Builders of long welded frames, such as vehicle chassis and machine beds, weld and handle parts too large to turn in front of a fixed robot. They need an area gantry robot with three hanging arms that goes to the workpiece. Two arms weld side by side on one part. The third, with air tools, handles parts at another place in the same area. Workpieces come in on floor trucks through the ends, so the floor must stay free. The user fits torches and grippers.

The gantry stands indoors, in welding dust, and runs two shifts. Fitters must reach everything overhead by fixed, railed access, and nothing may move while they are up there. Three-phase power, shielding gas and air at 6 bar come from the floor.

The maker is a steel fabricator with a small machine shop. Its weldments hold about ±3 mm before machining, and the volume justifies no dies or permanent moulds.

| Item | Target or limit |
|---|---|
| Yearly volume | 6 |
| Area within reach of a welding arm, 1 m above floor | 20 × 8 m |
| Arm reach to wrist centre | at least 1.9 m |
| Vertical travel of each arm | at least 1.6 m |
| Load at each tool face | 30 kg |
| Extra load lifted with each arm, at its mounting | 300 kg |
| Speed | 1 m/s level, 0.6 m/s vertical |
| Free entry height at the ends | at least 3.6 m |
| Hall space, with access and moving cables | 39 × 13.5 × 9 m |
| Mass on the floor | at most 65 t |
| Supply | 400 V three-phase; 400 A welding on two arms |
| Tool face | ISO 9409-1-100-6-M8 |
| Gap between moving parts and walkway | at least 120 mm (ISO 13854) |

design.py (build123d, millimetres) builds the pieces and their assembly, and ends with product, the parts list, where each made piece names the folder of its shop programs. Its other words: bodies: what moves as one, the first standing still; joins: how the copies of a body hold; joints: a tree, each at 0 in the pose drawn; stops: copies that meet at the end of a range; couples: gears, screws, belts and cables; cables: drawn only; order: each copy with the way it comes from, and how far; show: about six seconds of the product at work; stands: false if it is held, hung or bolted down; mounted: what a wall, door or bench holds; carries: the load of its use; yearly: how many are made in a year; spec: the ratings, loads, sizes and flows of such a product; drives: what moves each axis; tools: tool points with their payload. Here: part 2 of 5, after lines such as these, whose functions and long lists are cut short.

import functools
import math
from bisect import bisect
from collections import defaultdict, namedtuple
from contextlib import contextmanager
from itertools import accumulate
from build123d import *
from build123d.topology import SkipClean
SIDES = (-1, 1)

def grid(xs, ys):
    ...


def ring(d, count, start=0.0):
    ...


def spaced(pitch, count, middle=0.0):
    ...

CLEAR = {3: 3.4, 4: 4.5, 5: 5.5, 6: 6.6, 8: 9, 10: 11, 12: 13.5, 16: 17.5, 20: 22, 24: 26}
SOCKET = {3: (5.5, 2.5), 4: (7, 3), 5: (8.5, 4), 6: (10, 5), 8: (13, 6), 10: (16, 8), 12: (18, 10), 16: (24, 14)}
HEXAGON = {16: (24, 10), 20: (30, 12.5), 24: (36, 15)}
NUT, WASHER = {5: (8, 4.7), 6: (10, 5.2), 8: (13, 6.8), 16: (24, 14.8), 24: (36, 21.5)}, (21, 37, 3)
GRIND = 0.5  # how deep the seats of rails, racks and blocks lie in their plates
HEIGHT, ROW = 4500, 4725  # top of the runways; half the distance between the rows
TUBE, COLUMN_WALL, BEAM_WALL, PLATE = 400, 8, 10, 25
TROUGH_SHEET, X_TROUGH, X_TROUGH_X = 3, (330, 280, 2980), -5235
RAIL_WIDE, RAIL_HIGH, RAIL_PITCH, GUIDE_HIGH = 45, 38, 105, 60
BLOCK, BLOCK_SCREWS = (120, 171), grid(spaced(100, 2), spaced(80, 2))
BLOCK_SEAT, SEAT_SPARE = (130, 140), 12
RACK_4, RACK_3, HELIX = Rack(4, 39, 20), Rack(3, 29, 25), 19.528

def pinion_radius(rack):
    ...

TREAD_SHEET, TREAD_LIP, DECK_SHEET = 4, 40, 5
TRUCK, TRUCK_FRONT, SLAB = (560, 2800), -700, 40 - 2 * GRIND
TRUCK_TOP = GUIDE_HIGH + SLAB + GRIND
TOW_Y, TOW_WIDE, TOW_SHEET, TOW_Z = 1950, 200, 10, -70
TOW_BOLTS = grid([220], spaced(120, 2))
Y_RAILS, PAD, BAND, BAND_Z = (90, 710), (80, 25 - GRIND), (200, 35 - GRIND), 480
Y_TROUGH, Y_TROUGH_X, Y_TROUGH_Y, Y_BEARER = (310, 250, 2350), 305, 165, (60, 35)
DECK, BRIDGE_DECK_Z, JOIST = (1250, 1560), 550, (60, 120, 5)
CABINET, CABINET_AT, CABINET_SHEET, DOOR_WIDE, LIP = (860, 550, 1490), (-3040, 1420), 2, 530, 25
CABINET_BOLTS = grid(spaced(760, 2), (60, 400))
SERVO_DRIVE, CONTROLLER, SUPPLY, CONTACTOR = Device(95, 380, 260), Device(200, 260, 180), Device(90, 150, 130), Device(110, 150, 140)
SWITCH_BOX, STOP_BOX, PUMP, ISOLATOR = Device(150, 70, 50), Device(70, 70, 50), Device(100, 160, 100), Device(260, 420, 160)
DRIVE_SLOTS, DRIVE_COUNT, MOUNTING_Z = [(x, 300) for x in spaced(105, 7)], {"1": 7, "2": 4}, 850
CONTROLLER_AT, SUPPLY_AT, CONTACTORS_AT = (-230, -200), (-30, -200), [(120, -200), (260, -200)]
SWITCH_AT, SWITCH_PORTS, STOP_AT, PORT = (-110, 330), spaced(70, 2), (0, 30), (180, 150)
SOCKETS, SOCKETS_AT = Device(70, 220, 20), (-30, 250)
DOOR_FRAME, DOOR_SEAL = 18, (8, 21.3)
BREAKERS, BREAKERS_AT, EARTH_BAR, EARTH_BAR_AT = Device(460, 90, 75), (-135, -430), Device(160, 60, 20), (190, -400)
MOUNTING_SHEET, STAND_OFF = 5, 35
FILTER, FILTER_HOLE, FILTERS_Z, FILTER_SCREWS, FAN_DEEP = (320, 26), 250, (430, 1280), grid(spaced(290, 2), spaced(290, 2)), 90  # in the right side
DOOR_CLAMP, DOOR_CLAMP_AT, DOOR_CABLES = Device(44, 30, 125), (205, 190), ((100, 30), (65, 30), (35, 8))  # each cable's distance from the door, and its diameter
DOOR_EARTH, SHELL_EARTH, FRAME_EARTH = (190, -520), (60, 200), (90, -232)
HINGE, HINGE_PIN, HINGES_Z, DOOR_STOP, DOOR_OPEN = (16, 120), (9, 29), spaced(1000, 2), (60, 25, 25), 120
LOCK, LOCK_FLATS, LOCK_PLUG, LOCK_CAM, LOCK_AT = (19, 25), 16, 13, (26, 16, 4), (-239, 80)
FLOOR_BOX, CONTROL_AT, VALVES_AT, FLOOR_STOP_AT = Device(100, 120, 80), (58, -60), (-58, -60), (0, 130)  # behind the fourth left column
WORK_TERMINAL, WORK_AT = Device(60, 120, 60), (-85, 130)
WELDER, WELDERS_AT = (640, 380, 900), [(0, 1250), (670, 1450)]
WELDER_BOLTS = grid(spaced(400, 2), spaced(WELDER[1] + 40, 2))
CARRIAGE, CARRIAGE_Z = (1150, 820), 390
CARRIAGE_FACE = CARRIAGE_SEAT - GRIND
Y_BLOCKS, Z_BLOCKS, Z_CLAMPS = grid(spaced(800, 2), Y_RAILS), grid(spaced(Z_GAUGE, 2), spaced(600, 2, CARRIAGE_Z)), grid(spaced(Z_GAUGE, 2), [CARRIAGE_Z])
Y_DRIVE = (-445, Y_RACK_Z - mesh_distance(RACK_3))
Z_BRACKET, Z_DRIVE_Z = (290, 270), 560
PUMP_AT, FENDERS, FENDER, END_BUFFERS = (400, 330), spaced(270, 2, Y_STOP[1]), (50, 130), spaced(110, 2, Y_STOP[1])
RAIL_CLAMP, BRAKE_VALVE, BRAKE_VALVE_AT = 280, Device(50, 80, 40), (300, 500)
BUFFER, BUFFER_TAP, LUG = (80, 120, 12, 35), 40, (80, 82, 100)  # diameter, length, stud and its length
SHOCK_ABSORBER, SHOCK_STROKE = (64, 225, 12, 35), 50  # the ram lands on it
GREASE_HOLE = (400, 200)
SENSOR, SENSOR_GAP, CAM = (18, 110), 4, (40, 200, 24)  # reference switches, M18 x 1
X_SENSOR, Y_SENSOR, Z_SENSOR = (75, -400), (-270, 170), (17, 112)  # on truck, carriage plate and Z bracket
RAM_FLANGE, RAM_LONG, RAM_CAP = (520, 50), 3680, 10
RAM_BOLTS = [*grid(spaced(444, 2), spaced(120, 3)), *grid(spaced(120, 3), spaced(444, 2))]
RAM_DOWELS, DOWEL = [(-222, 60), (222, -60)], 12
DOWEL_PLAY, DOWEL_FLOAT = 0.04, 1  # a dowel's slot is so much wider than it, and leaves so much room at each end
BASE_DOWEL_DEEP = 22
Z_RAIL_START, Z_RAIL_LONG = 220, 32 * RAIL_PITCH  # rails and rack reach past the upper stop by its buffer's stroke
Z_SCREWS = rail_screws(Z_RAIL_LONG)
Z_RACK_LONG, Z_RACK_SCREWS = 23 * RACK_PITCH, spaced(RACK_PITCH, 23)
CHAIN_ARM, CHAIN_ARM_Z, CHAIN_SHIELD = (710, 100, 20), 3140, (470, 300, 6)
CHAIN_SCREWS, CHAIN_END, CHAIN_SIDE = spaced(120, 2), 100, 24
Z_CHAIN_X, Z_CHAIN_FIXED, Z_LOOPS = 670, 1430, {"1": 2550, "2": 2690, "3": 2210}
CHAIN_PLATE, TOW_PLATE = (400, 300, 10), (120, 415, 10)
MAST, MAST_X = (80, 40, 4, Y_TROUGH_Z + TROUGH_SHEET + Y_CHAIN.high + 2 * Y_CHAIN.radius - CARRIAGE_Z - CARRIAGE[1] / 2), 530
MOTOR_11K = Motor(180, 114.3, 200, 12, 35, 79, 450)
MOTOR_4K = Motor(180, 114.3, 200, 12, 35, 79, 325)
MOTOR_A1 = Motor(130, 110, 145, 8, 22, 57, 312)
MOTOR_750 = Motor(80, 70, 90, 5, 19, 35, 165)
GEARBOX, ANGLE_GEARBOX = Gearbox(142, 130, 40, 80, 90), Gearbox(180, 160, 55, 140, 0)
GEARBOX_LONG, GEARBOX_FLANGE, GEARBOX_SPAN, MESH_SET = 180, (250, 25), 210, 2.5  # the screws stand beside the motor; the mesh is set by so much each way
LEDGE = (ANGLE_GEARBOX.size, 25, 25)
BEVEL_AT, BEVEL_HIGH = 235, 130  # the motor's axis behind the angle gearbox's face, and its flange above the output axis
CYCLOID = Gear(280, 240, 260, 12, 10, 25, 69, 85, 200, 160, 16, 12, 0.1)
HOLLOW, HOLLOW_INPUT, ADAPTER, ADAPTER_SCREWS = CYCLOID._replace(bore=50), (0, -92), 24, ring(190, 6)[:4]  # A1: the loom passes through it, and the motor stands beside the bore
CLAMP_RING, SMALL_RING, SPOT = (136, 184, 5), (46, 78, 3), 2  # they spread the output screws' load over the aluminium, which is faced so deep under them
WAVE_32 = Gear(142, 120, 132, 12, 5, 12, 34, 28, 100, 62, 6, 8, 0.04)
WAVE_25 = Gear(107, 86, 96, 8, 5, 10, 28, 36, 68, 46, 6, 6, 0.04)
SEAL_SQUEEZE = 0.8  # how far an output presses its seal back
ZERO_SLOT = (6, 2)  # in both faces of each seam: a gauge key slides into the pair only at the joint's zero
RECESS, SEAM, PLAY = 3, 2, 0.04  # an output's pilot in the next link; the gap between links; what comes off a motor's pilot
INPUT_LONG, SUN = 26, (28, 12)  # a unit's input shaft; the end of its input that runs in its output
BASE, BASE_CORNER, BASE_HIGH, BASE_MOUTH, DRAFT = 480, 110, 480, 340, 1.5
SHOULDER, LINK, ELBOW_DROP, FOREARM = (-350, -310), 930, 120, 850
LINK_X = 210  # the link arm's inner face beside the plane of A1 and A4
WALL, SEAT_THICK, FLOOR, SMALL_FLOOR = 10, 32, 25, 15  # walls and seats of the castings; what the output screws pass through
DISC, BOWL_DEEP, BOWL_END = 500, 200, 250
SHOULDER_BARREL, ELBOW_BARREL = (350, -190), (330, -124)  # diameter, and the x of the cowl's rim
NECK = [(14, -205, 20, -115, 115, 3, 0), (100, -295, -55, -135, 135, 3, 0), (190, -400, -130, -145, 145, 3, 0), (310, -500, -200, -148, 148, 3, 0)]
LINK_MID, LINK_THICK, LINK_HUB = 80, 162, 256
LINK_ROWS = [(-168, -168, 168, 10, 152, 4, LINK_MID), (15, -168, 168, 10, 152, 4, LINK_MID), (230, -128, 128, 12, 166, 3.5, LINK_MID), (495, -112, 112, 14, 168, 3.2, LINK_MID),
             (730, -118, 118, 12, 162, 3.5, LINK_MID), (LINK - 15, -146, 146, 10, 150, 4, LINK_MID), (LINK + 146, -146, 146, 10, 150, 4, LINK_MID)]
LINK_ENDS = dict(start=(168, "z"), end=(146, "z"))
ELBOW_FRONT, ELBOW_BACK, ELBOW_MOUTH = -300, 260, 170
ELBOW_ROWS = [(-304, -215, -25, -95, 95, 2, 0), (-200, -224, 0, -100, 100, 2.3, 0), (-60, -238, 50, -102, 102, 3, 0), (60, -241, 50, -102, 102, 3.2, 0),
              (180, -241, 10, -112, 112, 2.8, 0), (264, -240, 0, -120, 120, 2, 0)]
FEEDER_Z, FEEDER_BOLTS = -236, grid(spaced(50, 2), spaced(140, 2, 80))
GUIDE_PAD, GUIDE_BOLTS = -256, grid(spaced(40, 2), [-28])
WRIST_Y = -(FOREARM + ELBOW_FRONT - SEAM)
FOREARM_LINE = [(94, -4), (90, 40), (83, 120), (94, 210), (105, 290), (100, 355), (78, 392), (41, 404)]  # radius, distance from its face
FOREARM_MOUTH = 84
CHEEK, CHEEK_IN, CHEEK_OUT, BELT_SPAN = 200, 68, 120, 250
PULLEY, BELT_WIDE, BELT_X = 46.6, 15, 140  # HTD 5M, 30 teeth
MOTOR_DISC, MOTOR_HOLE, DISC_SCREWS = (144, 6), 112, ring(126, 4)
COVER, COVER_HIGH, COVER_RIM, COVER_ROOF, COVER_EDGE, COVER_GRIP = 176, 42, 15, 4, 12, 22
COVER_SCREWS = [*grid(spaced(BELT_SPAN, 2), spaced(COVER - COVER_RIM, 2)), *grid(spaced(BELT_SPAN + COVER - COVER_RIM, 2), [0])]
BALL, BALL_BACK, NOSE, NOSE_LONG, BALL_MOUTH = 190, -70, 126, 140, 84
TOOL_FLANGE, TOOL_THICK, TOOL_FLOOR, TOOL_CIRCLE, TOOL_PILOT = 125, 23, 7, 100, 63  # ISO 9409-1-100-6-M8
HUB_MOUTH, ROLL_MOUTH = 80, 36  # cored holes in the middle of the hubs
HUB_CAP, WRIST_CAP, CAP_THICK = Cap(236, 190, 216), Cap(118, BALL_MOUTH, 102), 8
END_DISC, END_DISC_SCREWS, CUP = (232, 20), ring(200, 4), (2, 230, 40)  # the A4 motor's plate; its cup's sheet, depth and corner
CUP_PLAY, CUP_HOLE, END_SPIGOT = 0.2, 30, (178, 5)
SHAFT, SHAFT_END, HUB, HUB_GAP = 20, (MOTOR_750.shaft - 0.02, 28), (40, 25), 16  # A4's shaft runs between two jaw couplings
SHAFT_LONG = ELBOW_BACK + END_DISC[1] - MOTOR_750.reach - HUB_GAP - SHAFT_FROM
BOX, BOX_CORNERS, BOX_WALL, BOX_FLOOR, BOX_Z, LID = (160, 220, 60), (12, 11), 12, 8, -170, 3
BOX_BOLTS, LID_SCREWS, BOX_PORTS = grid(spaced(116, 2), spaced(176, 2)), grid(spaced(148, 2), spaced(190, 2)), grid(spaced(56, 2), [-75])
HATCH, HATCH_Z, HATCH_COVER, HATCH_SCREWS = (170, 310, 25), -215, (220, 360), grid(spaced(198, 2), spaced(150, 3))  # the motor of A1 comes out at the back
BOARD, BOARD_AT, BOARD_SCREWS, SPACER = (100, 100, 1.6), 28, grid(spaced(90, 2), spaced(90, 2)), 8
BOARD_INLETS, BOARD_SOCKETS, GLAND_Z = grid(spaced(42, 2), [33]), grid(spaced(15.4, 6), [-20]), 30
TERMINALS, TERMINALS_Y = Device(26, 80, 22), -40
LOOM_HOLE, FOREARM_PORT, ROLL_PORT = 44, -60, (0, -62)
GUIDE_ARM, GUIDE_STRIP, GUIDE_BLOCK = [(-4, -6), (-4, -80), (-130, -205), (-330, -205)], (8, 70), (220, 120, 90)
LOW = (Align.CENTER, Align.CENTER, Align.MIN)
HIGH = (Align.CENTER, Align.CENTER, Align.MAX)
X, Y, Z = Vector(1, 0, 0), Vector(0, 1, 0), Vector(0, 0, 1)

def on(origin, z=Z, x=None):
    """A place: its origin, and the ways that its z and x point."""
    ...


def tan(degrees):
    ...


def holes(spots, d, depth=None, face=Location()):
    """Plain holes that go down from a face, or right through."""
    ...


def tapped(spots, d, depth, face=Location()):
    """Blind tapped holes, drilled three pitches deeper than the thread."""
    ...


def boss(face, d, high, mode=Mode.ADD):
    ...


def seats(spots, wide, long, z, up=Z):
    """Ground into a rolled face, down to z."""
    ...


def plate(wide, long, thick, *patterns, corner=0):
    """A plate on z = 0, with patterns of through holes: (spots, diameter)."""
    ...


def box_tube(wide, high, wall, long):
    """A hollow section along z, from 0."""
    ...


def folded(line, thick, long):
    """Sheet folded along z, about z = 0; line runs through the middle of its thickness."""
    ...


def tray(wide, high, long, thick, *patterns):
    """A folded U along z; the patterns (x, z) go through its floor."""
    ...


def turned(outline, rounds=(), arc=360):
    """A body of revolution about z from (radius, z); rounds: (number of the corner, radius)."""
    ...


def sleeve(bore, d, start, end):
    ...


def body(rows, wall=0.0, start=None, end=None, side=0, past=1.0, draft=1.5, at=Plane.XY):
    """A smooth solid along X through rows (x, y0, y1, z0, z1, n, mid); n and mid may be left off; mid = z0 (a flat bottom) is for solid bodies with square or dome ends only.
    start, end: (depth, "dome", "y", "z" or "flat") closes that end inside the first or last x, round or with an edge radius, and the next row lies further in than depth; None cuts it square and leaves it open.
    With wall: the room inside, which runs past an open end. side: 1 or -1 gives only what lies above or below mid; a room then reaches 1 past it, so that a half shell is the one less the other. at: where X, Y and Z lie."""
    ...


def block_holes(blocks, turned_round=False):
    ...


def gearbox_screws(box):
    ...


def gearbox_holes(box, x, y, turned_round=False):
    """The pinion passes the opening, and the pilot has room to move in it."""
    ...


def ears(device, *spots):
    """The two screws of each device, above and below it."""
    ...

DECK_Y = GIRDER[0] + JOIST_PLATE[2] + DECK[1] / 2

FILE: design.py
def make_welder_deck_plate():
    """One pattern serves both plates under the welding sources."""
    spots = {((u + x) % DECK[0] - DECK[0] / 2, v + y - DECK_Y) for u, v in WELDERS_AT for x, y in WELDER_BOLTS}
    return plate(*DECK, DECK_SHEET, (sorted(spots), CLEAR[8]))


TOW_LINE = [(180, TRUCK_TOP + TOW_SHEET / 2), (320, TRUCK_TOP + TOW_SHEET / 2), (320, TOW_Z + TOW_SHEET / 2), (640, TOW_Z + TOW_SHEET / 2)]


def make_tow_arm():
    with BuildPart() as part:
        add(folded(TOW_LINE, TOW_SHEET, TOW_WIDE))
        holes(TOW_BOLTS, CLEAR[12], face=on((0, 0, 0), -Y))
        holes([(x - X_TROUGH_X - ROW, 0) for x in CHAIN_SCREWS], 6, face=on((0, 0, 0), -Y))
    return part.part


def make_cabinet_floor():
    return plate(CABINET[0] + 20, CABINET[1] + LIP + 20, 6, ([(x, y - (CABINET[1] - LIP) / 2) for x, y in CABINET_BOLTS], CLEAR[8]), corner=6)


def make_cabinet_roof():
    return plate(CABINET[0] + 6, CABINET[1] + LIP + 6, CABINET_SHEET, corner=4)


def make_cabinet_shell():
    with BuildPart() as part:
        add(tray(*CABINET, CABINET_SHEET))
        holes([(CABINET[1] / 2, PORT[1] - CABINET[2] / 2)], PORT[0], face=on((0, 0, 0), X))  # cable ports
        side = on((-CABINET[0] / 2, CABINET[1], -6 - CABINET[2] / 2), -X, -Y)
        filters = grid([CABINET[1] / 2], FILTERS_Z)
        holes(filters, FILTER_HOLE, CABINET_SHEET, side)
        holes([(x + u, y + v) for x, y in filters for u, v in FILTER_SCREWS], CLEAR[5], CABINET_SHEET, side)
        holes([SHELL_EARTH], CLEAR[8], CABINET_SHEET, side)
    return part.part


def make_cabinet_panel():
    return tray(CABINET[0] - DOOR_WIDE - 4, LIP, CABINET[2], CABINET_SHEET, (ears(STOP_BOX, STOP_AT) + ears(SOCKETS, SOCKETS_AT), CLEAR[5]), ([STOP_AT, SOCKETS_AT], 22))


def make_cabinet_door():
    ports = [(SWITCH_AT[0] + x, SWITCH_AT[1]) for x in SWITCH_PORTS]
    with BuildPart() as part:
        add(tray(DOOR_WIDE, LIP - 2, CABINET[2] - 10, CABINET_SHEET, (ears(SWITCH_BOX, SWITCH_AT) + ears(DOOR_CLAMP, DOOR_CLAMP_AT), CLEAR[5]), (ports, 40), ([DOOR_EARTH], CLEAR[8])))
        with BuildSketch(Plane.XZ):
            with Locations(LOCK_AT):
                add(lock_section(0.2))
        extrude(amount=-CABINET_SHEET, mode=Mode.SUBTRACT)
    return part.part


def rim(wide, high, border, thick):
    with BuildPart() as part:
        with BuildSketch():
            Rectangle(wide, high)
            RectangleRounded(wide - 2 * border, high - 2 * border, 4, mode=Mode.SUBTRACT)
        extrude(amount=thick)
    return part.part


def make_door_frame():
    """The door's seal presses on it, and the lock's tongue goes behind it"""
    return rim(DOOR_WIDE + 4, CABINET[2], DOOR_FRAME, CABINET_SHEET)


def make_door_stop():
    return plate(*DOOR_STOP)


def make_mounting_plate():
    spots = [*ears(SERVO_DRIVE, *DRIVE_SLOTS), *ears(CONTROLLER, CONTROLLER_AT), *ears(SUPPLY, SUPPLY_AT), *ears(CONTACTOR, *CONTACTORS_AT),
             *ears(BREAKERS, BREAKERS_AT), *ears(EARTH_BAR, EARTH_BAR_AT)]
    return tray(CABINET[0] - 100, STAND_OFF, 1200, MOUNTING_SHEET, (spots, 5))


def make_isolator_plate():
    """One carries the isolator, the other the stop button, the control box, the valves and the work terminal."""
    spots = [*ears(ISOLATOR, (0, 0)), *ears(STOP_BOX, FLOOR_STOP_AT), *ears(FLOOR_BOX, CONTROL_AT, VALVES_AT), *ears(WORK_TERMINAL, WORK_AT)]
    return tray(ISOLATOR.wide, STAND_OFF, ISOLATOR.high + 80, MOUNTING_SHEET, (spots, 5), ([FRAME_EARTH], CLEAR[8]))


# ---------------------------------------------------------------- Carriage and ram

def make_carriage_plate():
    """Its y is the height above the runways, and its z points to the ram."""
    with BuildPart() as part:
        with Locations((0, CARRIAGE_Z, -GRIND)):
            add(plate(*CARRIAGE, SLAB + 2 * GRIND))
        seats(Y_BLOCKS, *BLOCK_SEAT[::-1], 0, -Z)
        seats(Z_CLAMPS, BLOCK_SEAT[0], CARRIAGE[1], SLAB)
        seats([Y_DRIVE], GEARBOX_FLANGE[0] + SEAT_SPARE, GEARBOX.size + SEAT_SPARE, SLAB)
        holes([*block_holes(Y_BLOCKS, True), *block_holes(Z_BLOCKS + Z_CLAMPS)], CLEAR[12])
        for spots, d in gearbox_holes(GEARBOX, *Y_DRIVE):
            holes(spots, d)
        for s in SIDES:
            tapped(grid(END_BUFFERS + FENDERS, [0]), 12, BUFFER_TAP, on((s * CARRIAGE[0] / 2, 0, SLAB / 2), s * X))
        tapped(ears(PUMP, PUMP_AT) + ears(BRAKE_VALVE, BRAKE_VALVE_AT), 5, 14, Pos(0, 0, SLAB + GRIND))
        holes([Y_SENSOR], SENSOR[0])
        holes([(s * GREASE_HOLE[0], GREASE_HOLE[1]) for s in SIDES], 36)
    return part.part


def make_z_bracket():
    with BuildPart() as part:
        with Locations((0, 0, -GRIND)):
            add(plate(*Z_BRACKET, SLAB + 2 * GRIND, *gearbox_holes(ANGLE_GEARBOX, 0, 0), ([Z_SENSOR], SENSOR[0])))
        seats([(0, 0)], GEARBOX_FLANGE[0] + SEAT_SPARE, ANGLE_GEARBOX.size, 0, -Z)
    return part.part


def make_gearbox_ledge():
    """It bears the ram's weight, and the gearbox slides on it when the mesh is set"""
    return plate(*LEDGE)


def make_switch_cam():
    return plate(*CAM)


def make_stop_lug():
    with BuildPart() as part:
        add(plate(*LUG))
        for face in (Pos(0, 0, LUG[2]), on((0, 0, 0), -Z)):
            tapped([(0, 0)], 12, BUFFER_TAP, face)
    return part.part


def make_fender_rod():
    d, long = FENDER
    with BuildPart() as part:
        add(turned([(0, 0), (d / 2 - 1, 0), (d / 2, 1), (d / 2, long - 1), (d / 2 - 1, long), (0, long)]))
        tapped([(0, 0)], 12, BUFFER_TAP, Pos(0, 0, long))
        tapped([(0, 0)], 12, BUFFER_TAP, on((0, 0, 0), -Z))
    return part.part


def make_mast():
    return box_tube(*MAST)


def make_chain_plate():
    return plate(*CHAIN_PLATE, (grid(CHAIN_SCREWS, [50]), 6), corner=10)


def make_tow_plate():
    return plate(*TOW_PLATE, (grid([0], [Y_TROUGH_Y - CARRIAGE_FACE - TOW_PLATE[1] / 2 + y for y in CHAIN_SCREWS]), 6))


def make_ram_tube():
    return box_tube(TUBE, TUBE, COLUMN_WALL, RAM_LONG)


def make_ram_flange():
    return plate(RAM_FLANGE[0], *RAM_FLANGE, (RAM_BOLTS, CLEAR[16]), (RAM_DOWELS, DOWEL), ([(0, 0)], BASE_MOUTH), corner=60)


def make_ram_cap():
    return plate(TUBE - 6, TUBE - 6, RAM_CAP, corner=14)


def make_ram_pad():
    return plate(PAD[0], Z_RAIL_LONG, PAD[1], (grid([0], Z_SCREWS), 12))


def make_ram_rack_pad():
    return plate(50, Z_RACK_LONG, PAD[1], (grid([0], Z_RACK_SCREWS), 8))


def make_chain_arm():
    return plate(*CHAIN_ARM, ([(Z_CHAIN_X - (TUBE + CHAIN_ARM[0]) / 2 + x, 0) for x in CHAIN_SCREWS], 6))


def make_chain_shield():
    return plate(*CHAIN_SHIELD)


# ---------------------------------------------------------------- Arm: each casting is a skin, less its cored room, less what is machined

STOCK, WIDE_STOCK = 4, 6  # left on the castings for machining
DOWNWARD, BACKWARD = Plane((0, 0, 0), -Z, X), Plane((0, 0, 0), Y, X)  # frames of the lofts, which part at x = 0, or at LINK_MID in the link arm


def sunk(gear):
    """How far a gearhead's seat lies below the rim of its housing."""
    return gear.front - RECESS - SEAM


def cored(gear):
    """The counterbore for a gearhead's flange, as cast."""
    return gear.flange + 4 - 2 * STOCK


def case_screws(gear):
    return ring(gear.circle, gear.count, 180 / gear.count)


def output_screws(gear):
    return ring(gear.out_circle, gear.out_count, 180 / gear.out_count)


def output_dowel(gear):
    """The dowel that clocks the next link: its place, diameter and length, and how deep it sits in the output."""
    return ((55, 0), DOWEL, 40, 20) if gear.out == CYCLOID.out else ((gear.out_circle / 2, 0), 6, 16, 10)


def output_slot(gear):
    """That dowel's slot in the next link: its place, the dowel's diameter, and its depth under the link's face."""
    spot, d, long, deep = output_dowel(gear)
    return spot, d, RECESS + long - deep + 1


def dowel_slot(face, spot, d, depth):
    """It points at the middle of its face: a pilot or the dowel opposite locates the piece, and this one only clocks it."""
    with BuildSketch(Plane(face)) as slot:
        with Locations(spot):
            SlotCenterToCenter(2 * DOWEL_FLOAT, d + DOWEL_PLAY, rotation=math.degrees(math.atan2(spot[1], spot[0])))
    extrude(slot.sketch, -depth, mode=Mode.SUBTRACT)


def clamp_ring(gear):
    return CLAMP_RING if gear.out == CYCLOID.out else SMALL_RING


def zero_slot(face, across):
    with Locations(face):
        Box(across / 2, *ZERO_SLOT, align=(Align.MAX, Align.CENTER, Align.MAX), mode=Mode.SUBTRACT)


def cap_screws(cap):
    return ring(cap.circle, 4, 45)


def gear_seat(rim, gear, face, deep):
    """The faced rim, the counterbore for a gearhead's flange, its pilot bore and its tapped holes."""
    seat = rim * Pos(0, 0, -sunk(gear))
    boss(rim, face, 3 * STOCK, Mode.SUBTRACT)
    holes([(0, 0)], gear.flange + 4, sunk(gear), rim)
    zero_slot(rim, face)
    holes([(0, 0)], gear.spigot, deep, seat)
    with Locations(seat):
        Cone(gear.spigot / 2, gear.spigot / 2 + 0.5, 0.5, align=HIGH, mode=Mode.SUBTRACT)
    if gear == CYCLOID:
        holes(case_screws(gear), gear.screw, deep, seat)
    else:
        tapped(case_screws(gear), gear.screw, 2 * gear.screw + 3, seat)


def output_seat(face, gear, across, floor):
    """The faced hub, the recess that a gearhead's output centres in, its dowel's slot, the holes for its screws, and the seat of their ring."""
    boss(face, across, 3 * STOCK, Mode.SUBTRACT)
    holes([(0, 0)], gear.out, RECESS, face)
    with Locations(face):
        Cone(gear.out / 2, gear.out / 2 + 0.5, 0.5, align=HIGH, mode=Mode.SUBTRACT)
    holes(output_screws(gear), CLEAR[gear.out_screw], RECESS + floor, face)
    dowel_slot(face, *output_slot(gear))
    boss(face * Pos(0, 0, SPOT - RECESS - floor), clamp_ring(gear)[1] + 2, -SPOT - 1, Mode.SUBTRACT)
    zero_slot(face, across)


def cap_seat(face, cap, across):
    boss(face, across, 3 * STOCK, Mode.SUBTRACT)
    tapped(cap_screws(cap), 5, 11, face)


def barrel(d, start, end, corner=8, mid=0):
    """A drum along z, with draft both ways from the parting at mid."""
    r = d / 2
    return turned([(0, start), (r - (mid - start) * tan(DRAFT), start), (r, mid), (r - (end - mid) * tan(DRAFT), end), (0, end)], [(1, corner)])


def cowl_room(d, rim):
    """The room round the motor of A2 or A3, along z, with the cored ways to the gearhead's seat."""
    top, seat, r = LINK_X - SEAM + STOCK, LINK_X - SEAM - sunk(CYCLOID), d / 2 - WALL - 5
    bore, wide = CYCLOID.spigot / 2 - STOCK, cored(CYCLOID) / 2
    return turned([(0, rim - 1), (r - 5, rim - 1), (r - 5, rim + 15), (r, rim + 40), (r, seat - SEAT_THICK), (bore, seat - SEAT_THICK), (bore, seat + STOCK), (wide, seat + STOCK), (wide, top + 1), (0, top + 1)], [(4, 8)])


def barrel_port(d, angle):
    """Where the loom passes the wall of a barrel about x, so many degrees back from its top."""
    way = Vector(0, 0, 1).rotate(Axis.X, -angle)
    return on(X * 35 + way * (d / 2), way)


BASE_RIM = on((0, 0, -BASE_HIGH), -Z)
BOX_SEAT = on((-BASE / 2 - (BOX_Z - STOCK) * tan(DRAFT), 0, BOX_Z), (-1, 0, -tan(DRAFT)), -Y)
HATCH_FACE, HATCH_DEEP = on((0, BASE / 2, HATCH_Z), Y), 25
HATCH_SEAT = on((0, BASE / 2 + (HATCH_Z - STOCK) * tan(DRAFT), HATCH_Z), (0, 1, -tan(DRAFT)))


def base_loft(inset, top, bottom):
    with BuildPart() as part:
        for z in (top, bottom):
            less = inset + (STOCK - z) * tan(DRAFT)
            with BuildSketch(Plane.XY.offset(z)):
                RectangleRounded(BASE - 2 * less, BASE - 2 * less, BASE_CORNER - less)
        loft(ruled=True)
    return part.part


@functools.cache
def base_skin():
    with BuildPart() as part:
        add(base_loft(0, STOCK, -BASE_HIGH - STOCK))
        fillet(part.edges().group_by(Axis.Z)[0], 14)
    return part.part


@functools.cache
def base_room():
    seat = sunk(CYCLOID) - BASE_HIGH
    with BuildPart() as part:
        add(base_loft(WALL + 2, -42, 16 - BASE_HIGH))
        fillet(part.edges().group_by(Axis.Z)[0] + part.edges().group_by(Axis.Z)[-1], 8)
        add(turned([(0, -BASE_HIGH), (158, -BASE_HIGH), (156, seat + SEAT_THICK), (0, seat + SEAT_THICK)], [(2, 8)]), mode=Mode.SUBTRACT)
        boss(Pos(0, 0, STOCK + 1), BASE_MOUTH, -60)
        boss(Pos(0, 0, seat + 40), CYCLOID.spigot - 2 * STOCK, -60)
        boss(Pos(0, 0, seat - STOCK), cored(CYCLOID), -sunk(CYCLOID) - 1)
        with BuildSketch(Plane(HATCH_FACE)):
            RectangleRounded(*HATCH)
        extrude(amount=-HATCH_DEEP)
    return part.part


def make_arm_base():
    with BuildPart() as part:
        add(base_skin())
        add(base_room(), mode=Mode.SUBTRACT)
        split(bisect_by=Plane.XY, keep=Keep.BOTTOM)
        tapped(RAM_BOLTS, 16, 28)
        holes(RAM_DOWELS[:1], DOWEL, BASE_DOWEL_DEEP)
        dowel_slot(Location(), RAM_DOWELS[1], DOWEL, BASE_DOWEL_DEEP)
        gear_seat(BASE_RIM, CYCLOID, 1.3 * BASE, SEAT_THICK + 2)
        holes(BOX_BOLTS, 6, WALL + 3, BOX_SEAT)
        holes(BOX_PORTS, LOOM_HOLE, WALL + 3, BOX_SEAT)
        holes(HATCH_SCREWS, 5, WALL + 3, HATCH_SEAT)
    return part.part


SHOULDER_AXIS = on((0, *SHOULDER), X)
SHOULDER_RIM = SHOULDER_AXIS * Pos(0, 0, LINK_X - SEAM)
SHOULDER_PORT = Pos(0, *SHOULDER) * barrel_port(SHOULDER_BARREL[0], 110)
BOWL_FACE = on((0, 0, -BOWL_DEEP), -Z)


@functools.cache
def carousel_skin():
    with BuildPart() as part:
        add(turned([(0, WIDE_STOCK), (DISC / 2, WIDE_STOCK), (DISC / 2, -24), (165, -52), (BOWL_END / 2, -BOWL_DEEP - STOCK), (0, -BOWL_DEEP - STOCK)], [(2, 8), (3, 50)]), rotation=(0, 0, 90))
        add(body(NECK, at=DOWNWARD))
        with Locations(SHOULDER_AXIS):
            add(barrel(*SHOULDER_BARREL, LINK_X - SEAM + STOCK))
        with BuildSketch(Plane(on((GUIDE_PAD, 0, GUIDE_BOLTS[0][1]), X))):  # pad for the hose guide
            RectangleRounded(80, 44, 10)
        extrude(amount=110, taper=-2)
    return part.part


@functools.cache
def carousel_room():
    floor = -RECESS - FLOOR
    with BuildPart() as part:
        add(body(NECK, WALL + 2, at=DOWNWARD))
        boss(Pos(0, 0, floor - 12), DISC + 200, 60, Mode.SUBTRACT)
        boss(SHOULDER_RIM, SHOULDER_BARREL[0], -sunk(CYCLOID) - 44, Mode.SUBTRACT)
        mouth, low = HUB_CAP.mouth / 2, -BOWL_DEEP - STOCK - 1
        add(turned([(0, STOCK + 1), (HUB_MOUTH / 2, STOCK + 1), (HUB_MOUTH / 2, floor), (156, floor), (119, 20 - BOWL_DEEP), (mouth, 20 - BOWL_DEEP), (mouth, low), (0, low)], [(3, 10), (4, 6)]), rotation=(0, 0, 90))
        with Locations(SHOULDER_AXIS):
            add(cowl_room(*SHOULDER_BARREL))
    return part.part


def make_carousel():
    with BuildPart() as part:
        add(carousel_skin())
        add(carousel_room(), mode=Mode.SUBTRACT)
        output_seat(Location(), CYCLOID, DISC + 40, FLOOR)
        cap_seat(BOWL_FACE, HUB_CAP, BOWL_END + 8)
        gear_seat(SHOULDER_RIM, CYCLOID, SHOULDER_BARREL[0], SEAT_THICK + 2)
        tapped([(y, -z) for y, z in GUIDE_BOLTS], 8, 20, on((GUIDE_PAD, 0, 0), -X))
        holes([(0, 0)], LOOM_HOLE, 30, SHOULDER_PORT)
    return part.part


LINK_HUBS = [on((0, 0, -z), -X) for z in (0, LINK)]
LINK_PORTS = [on((LINK_MID, y, z), Y) for y, z in ((169, 0), (124, -740))]
LINK_CAPS = [on((LINK_THICK, 0, -z), X) for z in (0, LINK)]


@functools.cache
def link_skin():
    with BuildPart() as part:
        add(body(LINK_ROWS, at=DOWNWARD, **LINK_ENDS))
        with Locations(*[on((0, 0, -z), X) for z in (0, LINK)]):
            add(barrel(LINK_HUB, -STOCK, LINK_THICK + STOCK, 3, LINK_MID))
    return part.part


@functools.cache
def link_room():
    with BuildPart() as part:
        add(body(LINK_ROWS, WALL, at=DOWNWARD, **LINK_ENDS))
        for hub, cap in zip(LINK_HUBS, LINK_CAPS):
            boss(hub, LINK_HUB - 10, -RECESS - FLOOR, Mode.SUBTRACT)
            boss(cap, LINK_HUB - 10, -28, Mode.SUBTRACT)
            boss(cap * Pos(0, 0, STOCK + 1), HUB_CAP.mouth, -80)
            boss(hub * Pos(0, 0, STOCK + 1), HUB_MOUTH, -60)
    return part.part


def make_link_arm():
    with BuildPart() as part:
        add(link_skin())
        add(link_room(), mode=Mode.SUBTRACT)
        for hub, cap in zip(LINK_HUBS, LINK_CAPS):
            output_seat(hub, CYCLOID, LINK_HUB + 8, FLOOR)
            cap_seat(cap, HUB_CAP, LINK_HUB + 8)
        for port in LINK_PORTS:
            holes([(0, 0)], LOOM_HOLE, 40, port * Pos(0, 0, 5))
    return part.part


ELBOW_RIM = on((LINK_X - SEAM, 0, 0), X)
ROLL_RIM = on((0, ELBOW_FRONT, -ELBOW_DROP), -Y)
ELBOW_END = on((0, ELBOW_BACK, -ELBOW_DROP), Y)
ELBOW_PORT = barrel_port(ELBOW_BARREL[0], 60)
FEEDER_SEAT = on((0, 0, FEEDER_Z), -Z, -X)


@functools.cache
def elbow_skin():
    with BuildPart() as part:
        add(body(ELBOW_ROWS, at=BACKWARD))
        with Locations(on((0, 0, 0), X)):
            add(barrel(*ELBOW_BARREL, LINK_X - SEAM + STOCK))
    return part.part

@functools.cache
def elbow_room():
    with BuildPart() as part:
        add(body(ELBOW_ROWS, WALL, at=BACKWARD))
        boss(ROLL_RIM * Pos(0, 0, 10), 300, -sunk(WAVE_32) - 30, Mode.SUBTRACT)
        boss(ELBOW_END * Pos(0, 0, 10), 300, -32, Mode.SUBTRACT)
        split(bisect_by=Plane.XY.offset(FEEDER_Z + 24), keep=Keep.TOP)
        with Locations(on((0, 0, 0), X)):
            add(cowl_room(*ELBOW_BARREL))
        boss(ROLL_RIM * Pos(0, 0, STOCK + 1), cored(WAVE_32), -sunk(WAVE_32) - 1)
        boss(ROLL_RIM, WAVE_32.spigot - 2 * STOCK, -70)
        boss(ELBOW_END * Pos(0, 0, STOCK + 1), ELBOW_MOUTH, -50)
    return part.part


def make_elbow_housing():
    with BuildPart() as part:
        add(elbow_skin())
        add(elbow_room(), mode=Mode.SUBTRACT)
        gear_seat(ELBOW_RIM, CYCLOID, ELBOW_BARREL[0], SEAT_THICK + 2)
        gear_seat(ROLL_RIM, WAVE_32, 210, 22)
        boss(ELBOW_END, 260, 3 * STOCK, Mode.SUBTRACT)
        holes([(0, 0)], END_SPIGOT[0], END_SPIGOT[1] + 1, ELBOW_END)
        tapped(END_DISC_SCREWS, 6, 13, ELBOW_END)
        split(bisect_by=Plane.XY.offset(FEEDER_Z), keep=Keep.TOP)
        tapped(FEEDER_BOLTS, 8, 15, FEEDER_SEAT)
        holes([(0, 0)], LOOM_HOLE, 30, ELBOW_PORT)
    return part.part


FOREARM_FACE = on((0, 0, 0), Y)
FOREARM_SIDE = on((-91, FOREARM_PORT, 0), -X)
PITCH_RIM = on((CHEEK_IN, WRIST_Y, 0), -X)
COVER_SEAT = on((CHEEK_OUT, WRIST_Y + BELT_SPAN / 2, 0), X)
PITCH_MOTOR = on((CHEEK_OUT, WRIST_Y + BELT_SPAN, 0), X)


def spindle(line):
    """A smooth body of revolution about -y through (radius, distance)."""
    with BuildPart() as part:
        with BuildSketch():
            with BuildLine():
                curve = Spline(*[(-r, -y) for r, y in line])
                Polyline(curve @ 1, (0, -line[-1][1]), (0, -line[0][1]), curve @ 0)
            make_face()
        revolve(axis=Axis.Y)
    return part.part


@functools.cache
def forearm_skin():
    inner, outer, r = CHEEK_IN - STOCK, CHEEK_OUT + STOCK + 1, CHEEK / 2 + 10
    lean = r * tan(DRAFT)
    with BuildPart() as part:
        with BuildSketch(Plane(COVER_SEAT).offset(STOCK + 1.5)):  # the cheek that carries the wrist and its belt
            SlotCenterToCenter(BELT_SPAN, CHEEK)
        extrude(amount=inner - outer - 1)
        fillet(part.edges().filter_by(Axis.X, reverse=True), 14)
        with BuildSketch(Plane.XZ):
            Polygon((inner, 0), (inner + lean, -r), (outer - lean, -r), (outer, 0), (outer - lean, r), (inner + lean, r), align=None)
        extrude(amount=FOREARM, mode=Mode.INTERSECT)
        add(spindle(FOREARM_LINE))
    return part.part


@functools.cache
def forearm_room():
    floor = RECESS + SMALL_FLOOR
    with BuildPart() as part:
        add(spindle([(83, floor), *((r - 9, y) for r, y in FOREARM_LINE[1:-2]), (70, 385)]))
        boss(FOREARM_FACE * Pos(0, 0, STOCK + 1), ROLL_MOUTH, -40)
        boss(on((0, -FOREARM_LINE[-1][1] - 1, 0), -Y), FOREARM_MOUTH, -40)
        boss(PITCH_MOTOR * Pos(0, 0, 1), MOTOR_HOLE, -80)
    return part.part


def make_forearm():
    with BuildPart() as part:
        add(forearm_skin())
        add(forearm_room(), mode=Mode.SUBTRACT)
        output_seat(FOREARM_FACE, WAVE_32, 200, SMALL_FLOOR)
        holes([(0, 0)], SMALL_RING[0], RECESS + SMALL_FLOOR, FOREARM_FACE)
        split(bisect_by=Plane(COVER_SEAT), keep=Keep.BOTTOM)
        gear_seat(PITCH_RIM, WAVE_32, CHEEK + 4, 24)
        tapped(COVER_SCREWS, 5, 11, COVER_SEAT)
        tapped(DISC_SCREWS, 5, 13, PITCH_MOTOR)
        holes([(0, 0)], LOOM_HOLE, 30, FOREARM_SIDE)
    return part.part


WRIST_FACE = on((CHEEK_IN - SEAM, 0, 0), X)
WRIST_BACK = on((BALL_BACK, 0, 0), -X)
FLANGE_RIM = on((0, -NOSE_LONG, 0), -Y)


def ball(d, ends, flats):
    """A barrel-shaped body about x, between two flats."""
    with BuildPart() as part:
        with BuildSketch():
            with BuildLine():
                arc = ThreePointArc((ends[0], flats[0] / 2), (sum(ends) / 2, d / 2), (ends[1], flats[1] / 2))
                Polyline(arc @ 1, (ends[1], 0), (ends[0], 0), arc @ 0)
            make_face()
        revolve(axis=Axis.X)
    return part.part


@functools.cache
def wrist_skin():
    with BuildPart() as part:
        add(ball(BALL, (BALL_BACK - STOCK, CHEEK_IN - SEAM + STOCK), (124, 150)))
        boss(FLANGE_RIM * Pos(0, 0, STOCK), NOSE, -NOSE_LONG)
    return part.part


@functools.cache
def wrist_room():
    with BuildPart() as part:
        add(ball(BALL - 2 * WALL, (BALL_BACK + 18, CHEEK_IN - SEAM - RECESS - SMALL_FLOOR), (132, 148)))
        boss(WRIST_BACK * Pos(0, 0, STOCK + 1), BALL_MOUTH, -40)
        boss(FLANGE_RIM * Pos(0, 0, STOCK + 1), WAVE_25.spigot - 2 * STOCK, -60)
        boss(FLANGE_RIM * Pos(0, 0, -sunk(WAVE_25) - 20), WAVE_25.spigot + 6, -60)
    return part.part


def make_wrist_body():
    with BuildPart() as part:
        add(wrist_skin())
        add(wrist_room(), mode=Mode.SUBTRACT)
        output_seat(WRIST_FACE, WAVE_32, BALL, SMALL_FLOOR)
        cap_seat(WRIST_BACK, WRIST_CAP, BALL)
        gear_seat(FLANGE_RIM, WAVE_25, NOSE + 8, 21)
    return part.part


def cap_outline(cap):
    r, spigot = cap.d / 2, cap.mouth / 2 - 1.5
    return [(0, -5), (spigot - 1, -5), (spigot, -4), (spigot, 0), (r, 0), (r, CAP_THICK - 3), (r - 3, CAP_THICK), (spigot - 4, CAP_THICK), (spigot - 16, CAP_THICK + 5), (0, CAP_THICK + 5)]


def make_hub_cap(cap=HUB_CAP):
    with BuildPart() as part:
        add(turned(cap_outline(cap)))
        holes(cap_screws(cap), CLEAR[5])
    return part.part


def make_wrist_cap():
    with BuildPart() as part:
        add(make_hub_cap(WRIST_CAP))
        holes([(0, 0)], 20)  # M20 x 1.5, for a cable gland
    return part.part


def motor_screws(motor):
    return ring(motor.circle, 4, 45)


def make_roll_motor_plate():
    (d, thick), r, low = END_DISC, (END_SPIGOT[0] - PLAY) / 2, -END_SPIGOT[1]
    with BuildPart() as part:
        add(turned([(0, low), (r - 1, low), (r, low + 1), (r, 0), (d / 2, 0), (d / 2, thick - 1), (d / 2 - 1, thick), (0, thick)]))
        for spots, size in (([(0, 0)], MOTOR_750.pilot), (END_DISC_SCREWS, CLEAR[6]), (motor_screws(MOTOR_750), 5), ([ROLL_PORT], 22)):
            holes(spots, size)
        for spot in CUP_SCREWS:
            tapped([(0, 0)], 5, 14, spot)
    return part.part


CUP_SCREWS = [on((x, y, END_DISC[1] / 2), (x, y, 0), Z) for x, y in ring(END_DISC[0] + 2 * (CUP_PLAY + CUP[0]), 4, 45)]


def make_motor_cup():
    sheet, deep, corner = CUP
    r = END_DISC[0] / 2 + CUP_PLAY
    with BuildPart() as part:
        add(turned([(r, 1), (r + sheet, 1), (r + sheet, deep), (0, deep), (0, deep - sheet), (r, deep - sheet)], [(2, corner + sheet), (5, corner)]))
        for spot in CUP_SCREWS:
            holes([(0, 0)], CLEAR[5], 2 * sheet, spot)
        holes([(0, 0)], CUP_HOLE)
    return part.part


def make_roll_shaft():
    r, long = SHAFT_END[0] / 2, SHAFT_END[1]
    end = [(0, 0), (r - 0.5, 0), (r, 0.5), (r, long), (SHAFT / 2, long + 1)]
    return turned([*end, *((x, SHAFT_LONG - z) for x, z in end[::-1])])


def make_pitch_motor_plate():
    with BuildPart() as part:
        with BuildSketch():
            Circle(MOTOR_DISC[0] / 2)
            Circle(MOTOR_750.pilot / 2 + 0.25, mode=Mode.SUBTRACT)
            with Locations(*DISC_SCREWS):  # slots, to tension the belt
                SlotOverall(8, 6, mode=Mode.SUBTRACT)
        extrude(amount=MOTOR_DISC[1])
        holes(motor_screws(MOTOR_750), 5)
    return part.part


def make_belt_cover():
    with BuildPart() as part:
        with BuildSketch():
            SlotCenterToCenter(BELT_SPAN, COVER)
        extrude(amount=COVER_HIGH)
        fillet(part.edges().group_by(Axis.Z)[-1], COVER_EDGE)
        with BuildSketch():
            SlotCenterToCenter(BELT_SPAN, COVER - 2 * COVER_RIM)
        extrude(amount=COVER_HIGH - COVER_ROOF, mode=Mode.SUBTRACT)
        holes(COVER_SCREWS, CLEAR[5])
        holes(COVER_SCREWS, 10, COVER_HIGH - COVER_GRIP, Pos(0, 0, COVER_HIGH))
    return part.part


def make_tool_flange():
    """ISO 9409-1-100-6-M8: six M8 on 100, a 63 centring bore and an 8 dowel hole."""
    r = TOOL_FLANGE / 2
    with BuildPart() as part:
        add(turned([(0, RECESS), (WAVE_25.out / 2, RECESS), (WAVE_25.out / 2, 0), (r, 0), (r, TOOL_THICK - 1), (r - 1, TOOL_THICK),
                    (TOOL_PILOT / 2, TOOL_THICK), (TOOL_PILOT / 2, RECESS + TOOL_FLOOR), (0, RECESS + TOOL_FLOOR)]))
        holes(output_screws(WAVE_25), CLEAR[6])
        dowel_slot(on((0, 0, 0), -Z), *output_slot(WAVE_25))
        zero_slot(on((0, 0, 0), -Z), TOOL_FLANGE + 2)
        holes([*ring(TOOL_CIRCLE, 6, 30), (TOOL_CIRCLE / 2, 0)], 8)
        holes([(0, 0)], 25)
    return part.part


def make_junction_box():
    wide, long, high = BOX
    with BuildPart() as part:
        add(plate(wide, long, high, (BOX_BOLTS, CLEAR[6]), (BOX_PORTS, LOOM_HOLE), ([(x, y + BOARD_AT) for x, y in BOARD_SCREWS], 3), corner=BOX_CORNERS[0]))
        with BuildSketch(Plane.XY.offset(BOX_FLOOR)):
            RectangleRounded(wide - 2 * BOX_WALL, long - 2 * BOX_WALL, BOX_CORNERS[1])
        extrude(amount=high, mode=Mode.SUBTRACT)
        tapped(LID_SCREWS, 5, 11, Pos(0, 0, high))
        holes([(v, TERMINALS_Y) for u, v in ears(TERMINALS, (0, 0))], 5)
        holes(GLANDS, 20, BOX_WALL, BOX_TOP)
    return part.part


BOX_TOP = on((0, BOX[1] / 2, GLAND_Z), Y)
GLANDS = grid(spaced(31, 4), [0])


def make_junction_lid():
    return plate(*BOX[:2], LID, (LID_SCREWS, CLEAR[5]), corner=BOX_CORNERS[0])


def make_hatch_cover():
    return plate(*HATCH_COVER, LID, (HATCH_SCREWS, CLEAR[5]), corner=30)


def make_clamp_ring(gear=CYCLOID):
    bore, d, thick = clamp_ring(gear)
    with BuildPart() as part:
        add(sleeve(bore, d, 0, thick))
        holes(output_screws(gear), CLEAR[gear.out_screw])
    return part.part


def make_small_clamp_ring():
    return make_clamp_ring(WAVE_32)


def make_brake_board():
    return plate(*BOARD, (BOARD_SCREWS, 3.2))


GUIDE_SCREWS = grid((-200, -300), [0])


def make_guide_arm():
    with BuildPart() as part:
        add(folded(GUIDE_ARM, *GUIDE_STRIP))
        holes([(z, y) for y, z in GUIDE_BOLTS], CLEAR[8], 8, on((0, 0, 0), X))
        holes(GUIDE_SCREWS, CLEAR[8], face=on((0, 0, 0), -Y))
    return part.part


# ---------------------------------------------------------------- Bought parts, to their outer sizes

def make_screw(d, long):
    head, key = SOCKET[d]
    with BuildPart() as part:
        Cylinder(head / 2, d, align=LOW)
        Cylinder(d / 2, long, align=HIGH)
        with BuildSketch(Plane.XY.offset(d)):
            RegularPolygon(key / 2, 6, major_radius=False)
        extrude(amount=-0.55 * d, mode=Mode.SUBTRACT)
    return part.part


def make_bolt(d, long):
    flats, high = HEXAGON[d]
    with BuildPart() as part:
        with BuildSketch():
            RegularPolygon(flats / 2, 6, major_radius=False)
        extrude(amount=high)
        Cylinder(d / 2, long, align=HIGH)
    return part.part


def make_nut(d, collar=False):
    flats, high = NUT[d]
    with BuildPart() as part:
        with BuildSketch():
            RegularPolygon(flats / 2, 6, major_radius=False)
            Circle(d / 2, mode=Mode.SUBTRACT)
        extrude(amount=high)
        if collar:
            add(sleeve(d, 0.85 * flats, high, high + 0.3 * d))
    return part.part


def make_set_screw(d, long):
    with BuildPart() as part:
        Cylinder(d / 2, long, align=HIGH)
        with BuildSketch():
            RegularPolygon(d / 4, 6, major_radius=False)
        extrude(amount=-d / 2, mode=Mode.SUBTRACT)
    return part.part


def make_pin(d, start, end):
    return sleeve(0, d, start, end)


def make_buffer(size):
    d, high, stud, long = size
    return turned([(0, -long), (stud / 2, -long), (stud / 2, 0), (d / 2, 0), (d / 2, high), (0, high)], [(4, 6)])


def make_shock_absorber():
    """With its rod out"""
    d, high, stud, long = SHOCK_ABSORBER
    button = high - 15
    return turned([(0, -long), (stud / 2, -long), (stud / 2, 0), (d / 2, 0), (d / 2, button - SHOCK_STROKE), (10, button - SHOCK_STROKE), (10, button), (30, button), (30, high), (0, high)])


def rail_bar(long, play=0.0):
    wide, waist = RAIL_WIDE / 2 + play, 17 + play
    with BuildPart() as part:
        with BuildSketch(Plane.XZ):
            Polygon((0, -play), (wide, -play), (wide, 17 + play), (waist, 22 + play), (waist, 26 - play), (wide, 31 - play), (wide, RAIL_HIGH + play), (0, RAIL_HIGH + play), align=None)
            mirror(about=Plane.YZ)
        extrude(amount=long / 2, both=True)
    return part.part


def make_rail(long, screws):
    """A profile rail along y."""
    with BuildPart() as part:
        add(rail_bar(long))
        with Locations(*[(0, y, RAIL_HIGH) for y in screws]):
            CounterBoreHole(7, 10, 17)
    return part.part


def make_guide_block(long=BLOCK[1]):
    with BuildPart() as part:
        with Locations((0, 0, GUIDE_HIGH)):
            Box(86, 129, GUIDE_HIGH - 10, align=HIGH)
            Box(BLOCK[0], 129, 22, align=HIGH)
        with Locations((0, 0, 10)):
            Box(84, long, GUIDE_HIGH - 13, align=LOW)
        add(rail_bar(long + 2, 0.05), mode=Mode.SUBTRACT)
        holes(BLOCK_SCREWS, 12, 22, Pos(0, 0, GUIDE_HIGH))
    return part.part


def make_rail_clamp():
    """Wedge jaws between two housings for the springs and their air pistons."""
    with BuildPart() as part:
        add(make_guide_block(RAIL_CLAMP - 2))
        with Locations(*[(0, y, 10) for y in spaced(RAIL_CLAMP - 75, 2)]):
            Box(BLOCK[0], 75, GUIDE_HIGH - 12, align=LOW)
        add(rail_bar(RAIL_CLAMP + 2, 0.05), mode=Mode.SUBTRACT)
    return part.part


def make_rack(rack, long, screws):
    """Along y, with its screws on x = 0; drawn without teeth to its pitch line, which faces +x, as is the pinion"""
    with BuildPart() as part:
        with Locations((-rack.size / 3, 0)):
            Box(rack.size - rack.module, long, rack.size, align=(Align.MIN, Align.CENTER, Align.MIN))
        with Locations(*[(0, y, rack.size) for y in screws]):
            CounterBoreHole(CLEAR[8] / 2, 7, 9)
    return part.part


def drive_end(d, start, end):
    """A shaft end along z: from 35 up with its parallel key, below that with a flat."""
    with BuildPart() as part:
        add(sleeve(0, d, start, end))
        with Locations((d / 2, 0, start)):
            if d >= 35:
                Box(6, 10, end - start, align=LOW)
            else:
                Box(3, d, end - start, align=LOW, mode=Mode.SUBTRACT)
    return part.part


PINION_END = GUIDE_HIGH + SLAB - 2  # from the gearbox's face
SPLINE, PINION_WEB, SHAFT_TAP = (16, PINION_END - 40), PINION_END - 17, 32  # a screw in the shaft's end bears on the pinion's web


def spline(d, play=0.0):
    """DIN 5480, module 2; its flanks are drawn straight"""
    with BuildPart() as part:
        with BuildSketch(Plane.XY.offset(SPLINE[0])):
            Circle(d / 2 - 2 + play)
            with PolarLocations(d / 2 - 2, d // 2 - 2 + d % 2):
                Rectangle(4 + 2 * play, 3)
        extrude(amount=SPLINE[1] - SPLINE[0])
    return part.part


def make_pinion(rack, box=GEARBOX):
    with BuildPart() as part:
        add(sleeve(0, 2 * pinion_radius(rack) - 0.2, SPLINE[1], PINION_END - RACK_4.size + rack.size))
        add(sleeve(0, box.shaft + 20, SPLINE[0] + 1, SPLINE[1]))
        add(spline(box.shaft, 0.1), mode=Mode.SUBTRACT)
        with Locations((0, 0, PINION_END)):
            CounterBoreHole(CLEAR[16] / 2, 13, PINION_END - PINION_WEB)
    return part.part


def motor_flange(motor, face):
    """A gearbox's pilot and tapped holes for its motor."""
    holes([(0, 0)], motor.pilot, 4, face)
    holes(motor_screws(motor), motor.screw, 2 * motor.screw + 1, face)


STRAIGHT_INPUT, BEVEL_INPUT = on((0, 0, -GEARBOX_LONG)), on((0, BEVEL_HIGH, -BEVEL_AT), -Y)  # where the motor sits
FLIP = on((0, 0, 0), -Z)


def make_gearbox_case(box):
    bevel = box == ANGLE_GEARBOX
    motor = BEVEL_INPUT if bevel else STRAIGHT_INPUT
    with BuildPart() as part:
        with BuildSketch():
            RectangleRounded(GEARBOX_FLANGE[0], box.size, 12)
            with Locations(*gearbox_screws(box)):
                SlotCenterToCenter(2 * MESH_SET, 13, rotation=box.slots, mode=Mode.SUBTRACT)
        extrude(amount=-GEARBOX_FLANGE[1])
        boss(Location(), box.pilot, 12)
        boss(Location(), box.size - 4, 10 - GEARBOX_LONG)
        if bevel:
            with Locations((0, 0, -BEVEL_AT)):
                Box(box.size, box.size, box.size)
            boss(motor, GEARBOX.size - 4, BEVEL_HIGH)
        with BuildSketch(Plane(motor)):
            RectangleRounded(MOTOR_4K.frame, MOTOR_4K.frame, 20)
        extrude(amount=30)
        motor_flange(MOTOR_4K, motor * FLIP)
        add(gearbox_shaft(box, 0.05), mode=Mode.SUBTRACT)
        with Locations(motor):
            add(input_hub(MOTOR_4K, 0.05), mode=Mode.SUBTRACT)
            add(sleeve(0, 50, 0, 90), mode=Mode.SUBTRACT)
    return part.part


def gearbox_shaft(box, play=0.0):
    tail, neck = BEVEL_AT + 40 if box == ANGLE_GEARBOX else 95, box.shaft / 2 + 8 + play
    return turned([(0, -tail - play), (45 + play, -tail - play), (45 + play, play - 10), (neck, play - 10), (neck, SPLINE[0]), (0, SPLINE[0])])


def make_gearbox_output(box):
    with BuildPart() as part:
        add(gearbox_shaft(box))
        if box == ANGLE_GEARBOX:
            add(sleeve(2 * (BEVEL_HIGH - MOTOR_11K.reach - SUN[1] - 5.5), 100, *spaced(SUN[0] + 1, 2, -BEVEL_AT)), mode=Mode.SUBTRACT)
        else:
            with Locations(STRAIGHT_INPUT):
                add(input_hub(MOTOR_4K, 0.05), mode=Mode.SUBTRACT)
        add(spline(box.shaft))
        holes([(0, 0)], 16, SHAFT_TAP, Pos(0, 0, SPLINE[1]))
    return part.part


def input_hub(motor, play=0.0):
    r, end = motor.shaft / 2, motor.reach + 5 + play
    return turned([(0, 6 - play), (r + 6 + play, 6 - play), (r + 6 + play, 14 - play), (r + 10 + play, 14 - play), (r + 10 + play, end),
                   (SUN[0] / 2 + play, end), (SUN[0] / 2 + play, end + SUN[1]), (0, end + SUN[1])])


def make_input_hub(motor):
    """The sun gear, input gear or wave generator that sits on the motor's shaft; its origin is the motor's."""
    with BuildPart() as part:
        add(input_hub(motor))
        add(drive_end(motor.shaft, 0, motor.reach), mode=Mode.SUBTRACT)
    return part.part


def gear_rings(gear):
    """Main bearing and lip seal: bore, diameter, from, to."""
    seal = gear.front - RECESS - SEAM - 4
    return (gear.out, gear.spigot - 6, 0, seal - 7), (gear.out, gear.out + 10, seal - 5, seal)


HOLLOW_MOTOR = Pos(*HOLLOW_INPUT, -HOLLOW.back - ADAPTER)


def make_hollow_input(play=0.0):
    with BuildPart() as part:
        add(input_hub(MOTOR_A1, play) if play else make_input_hub(MOTOR_A1))
        add(sleeve(0, SUN[0] + 2 * play, MOTOR_A1.reach + 5, HOLLOW.back + ADAPTER - 0.5))
    return part.part


def make_hollow_adapter():
    with BuildPart() as part:
        add(sleeve(0, HOLLOW.spigot - 4, -HOLLOW.back - ADAPTER, -HOLLOW.back))
        with Locations(HOLLOW_MOTOR):
            add(plate(MOTOR_A1.frame, MOTOR_A1.frame, ADAPTER, corner=20))
        holes([(0, 0), HOLLOW_INPUT], HOLLOW.bore)
        holes(ADAPTER_SCREWS, CLEAR[10])
        motor_flange(MOTOR_A1, HOLLOW_MOTOR * FLIP)
    return part.part


def make_gear_case(gear, motor=None):
    with BuildPart() as part:
        add(sleeve(0, gear.spigot - gear.play, -gear.back, gear_rings(gear)[1][3]))
        chamfer(part.edges().sort_by(Axis.Z)[0], 1)
        add(sleeve(0, gear.flange, 0, gear.thick))
        holes(case_screws(gear), CLEAR[gear.screw])
        add(sleeve(0, gear.out + 1, -1, gear.front), mode=Mode.SUBTRACT)
        for size in gear_rings(gear):
            add(sleeve(*size), mode=Mode.SUBTRACT)
        if gear.bore:
            holes([(0, 0)], gear.bore)
            holes(ADAPTER_SCREWS, 10, 24, Pos(0, 0, 24 - gear.back))
            with Locations(HOLLOW_MOTOR):
                add(make_hollow_input(0.05), mode=Mode.SUBTRACT)
        else:
            with Locations((0, 0, -gear.back)):
                add(input_hub(motor, 0.05) if motor else wave_generator(0.05), mode=Mode.SUBTRACT)
                add(sleeve(0, (motor or MOTOR_750).shaft + 9, 0, gear.back), mode=Mode.SUBTRACT)
        if motor:
            motor_flange(motor, on((0, 0, -gear.back), -Z))
    return part.part


def make_gear_output(gear):
    with BuildPart() as part:
        add(sleeve(gear.bore, gear.out - gear.play, 0, gear.front))
        holes([(0, 0)], SUN[0] + 0.1, SUN[1], FLIP)
        holes(output_screws(gear), gear.out_screw, 2 * gear.out_screw + 3, Pos(0, 0, gear.front))
        spot, d, _, deep = output_dowel(gear)
        holes([spot], d, deep + 1, Pos(0, 0, gear.front))
    return part.part


def make_gear_bearing(gear):
    return sleeve(*gear_rings(gear)[0])


def make_gear_seal(gear):
    bore, *rest = gear_rings(gear)[1]
    return sleeve(bore - 2 * SEAL_SQUEEZE, *rest)


def wave_generator(play=0.0):
    end = WAVE_32.back - 1 + play
    return turned([(0, 0), (13 + play, 0), (13 + play, 8 - play), (40 + play, 8 - play), (40 + play, end),
                   (SUN[0] / 2 + play, end), (SUN[0] / 2 + play, end + SUN[1]), (0, end + SUN[1])])


def make_wave_input():
    with BuildPart() as part:
        add(wave_generator())
        add(drive_end(MOTOR_750.shaft, -INPUT_LONG, 0))
    return part.part


def motor_inside(motor):
    """Stator, brake and encoder: bore, diameter, from, to."""
    f, long = motor.frame, motor.long
    return {"stator": (0.5 * f + 1, 0.78 * f, -0.6 * long, -0.12 * long), "brake": (motor.shaft + 0.2, 0.7 * f, -0.75 * long, -0.63 * long),
            "encoder": (motor.shaft + 0.2, 0.5 * f, -0.94 * long, -0.85 * long)}


def motor_plug(motor):
    """Where the cable meets the power socket."""
    return Vector(0.15 * motor.frame, 0.58 * motor.frame, -0.9 * motor.long)


def make_motor_case(motor):
    f, long = motor.frame, motor.long
    with BuildPart() as part:
        with BuildSketch():
            RectangleRounded(f, f, 0.16 * f)
        extrude(amount=-0.8 * long)
        with BuildSketch(Plane.XY.offset(-f / 10)):  # the corners are fluted for the screws
            with Locations(*motor_screws(motor)):
                Circle(motor.screw)
            with Locations(*ring(motor.circle + 3 * motor.screw, 4, 45)):
                Rectangle(3.4 * motor.screw, 3.4 * motor.screw)
        extrude(amount=-long, mode=Mode.SUBTRACT)
        add(turned([(0, -long), (0.48 * f, -long), (0.48 * f, -0.7 * long), (0, -0.7 * long)], [(1, f / 15)]))
        boss(Location(), motor.pilot - PLAY, 3)
        plug = motor_plug(motor)
        for s in SIDES:  # sockets for power, and for brake and encoder
            boss(on((s * plug.X, plug.Y, plug.Z), Y), 0.16 * f, -0.3 * f)
        holes(motor_screws(motor), CLEAR[motor.screw], f / 10)
        add(sleeve(0, motor.shaft + 0.1, -0.95 * long, 4), mode=Mode.SUBTRACT)
        for bore, d, start, end in motor_inside(motor).values():
            add(sleeve(0, d, start, end), mode=Mode.SUBTRACT)
    return part.part


def make_motor_part(motor, kind):
    return sleeve(*motor_inside(motor)[kind])


def make_motor_rotor(motor):
    bore, d, start, end = motor_inside(motor)["stator"]
    with BuildPart() as part:
        add(sleeve(0, motor.shaft, -0.94 * motor.long, 5))
        add(sleeve(0, bore - 1, start + 0.1, end - 0.1))
        add(drive_end(motor.shaft, 5, motor.reach))
    return part.part


HUB_SCREW, HUB_SLIT = on((-14.5, 6, -12), Y), 1.5


def coupling_jaws(count, start, high):
    """Sectors of an eighth of a turn."""
    with PolarLocations(0, count, start):
        add(turned([(9, 0), (HUB[0] / 2, 0), (HUB[0] / 2, high), (9, high)], arc=45))


def make_coupling_hub():
    with BuildPart() as part:
        Cylinder(HUB[0] / 2, HUB[1], align=HIGH)
        coupling_jaws(2, 22.5, HUB_GAP - 2)
        holes([(0, 0)], MOTOR_750.shaft)
        Box(HUB[0], HUB_SLIT, HUB[1], align=(Align.MAX, Align.CENTER, Align.MAX), mode=Mode.SUBTRACT)
        boss(HUB_SCREW, 10.4, 20, Mode.SUBTRACT)
        holes([(0, 0)], 6.4, 6, HUB_SCREW)
        holes([(0, 0)], 6, 30, HUB_SCREW)
    return part.part


def make_coupling_spider():
    with BuildPart() as part:
        Cylinder(9.2, HUB_GAP, align=LOW)
        coupling_jaws(4, -22.5, HUB_GAP)
    return part.part


PULLEY_SCREW = on((MOTOR_750.shaft / 2 - 1.5 + 10, 0, 0), X)  # its tip bears on the shaft's flat


def make_pulley():
    """Drawn without its teeth, as is the belt"""
    r, half = PULLEY / 2, BELT_WIDE / 2 + 1
    with BuildPart() as part:
        add(turned([(0, -half - 1.5), (r + 4, -half - 1.5), (r + 4, -half), (r, -half), (r, half), (r + 4, half), (r + 4, half + 1.5), (0, half + 1.5)]))
        add(drive_end(MOTOR_750.shaft, -20, 20), mode=Mode.SUBTRACT)
        holes([(0, 0)], 5, r, on((r, 0, 0), X))
    return part.part


def make_belt():
    with BuildPart() as part:
        with BuildSketch():
            SlotCenterToCenter(BELT_SPAN, PULLEY + 3.6)
            SlotCenterToCenter(BELT_SPAN, PULLEY, mode=Mode.SUBTRACT)
        extrude(amount=BELT_WIDE / 2, both=True)
    return part.part
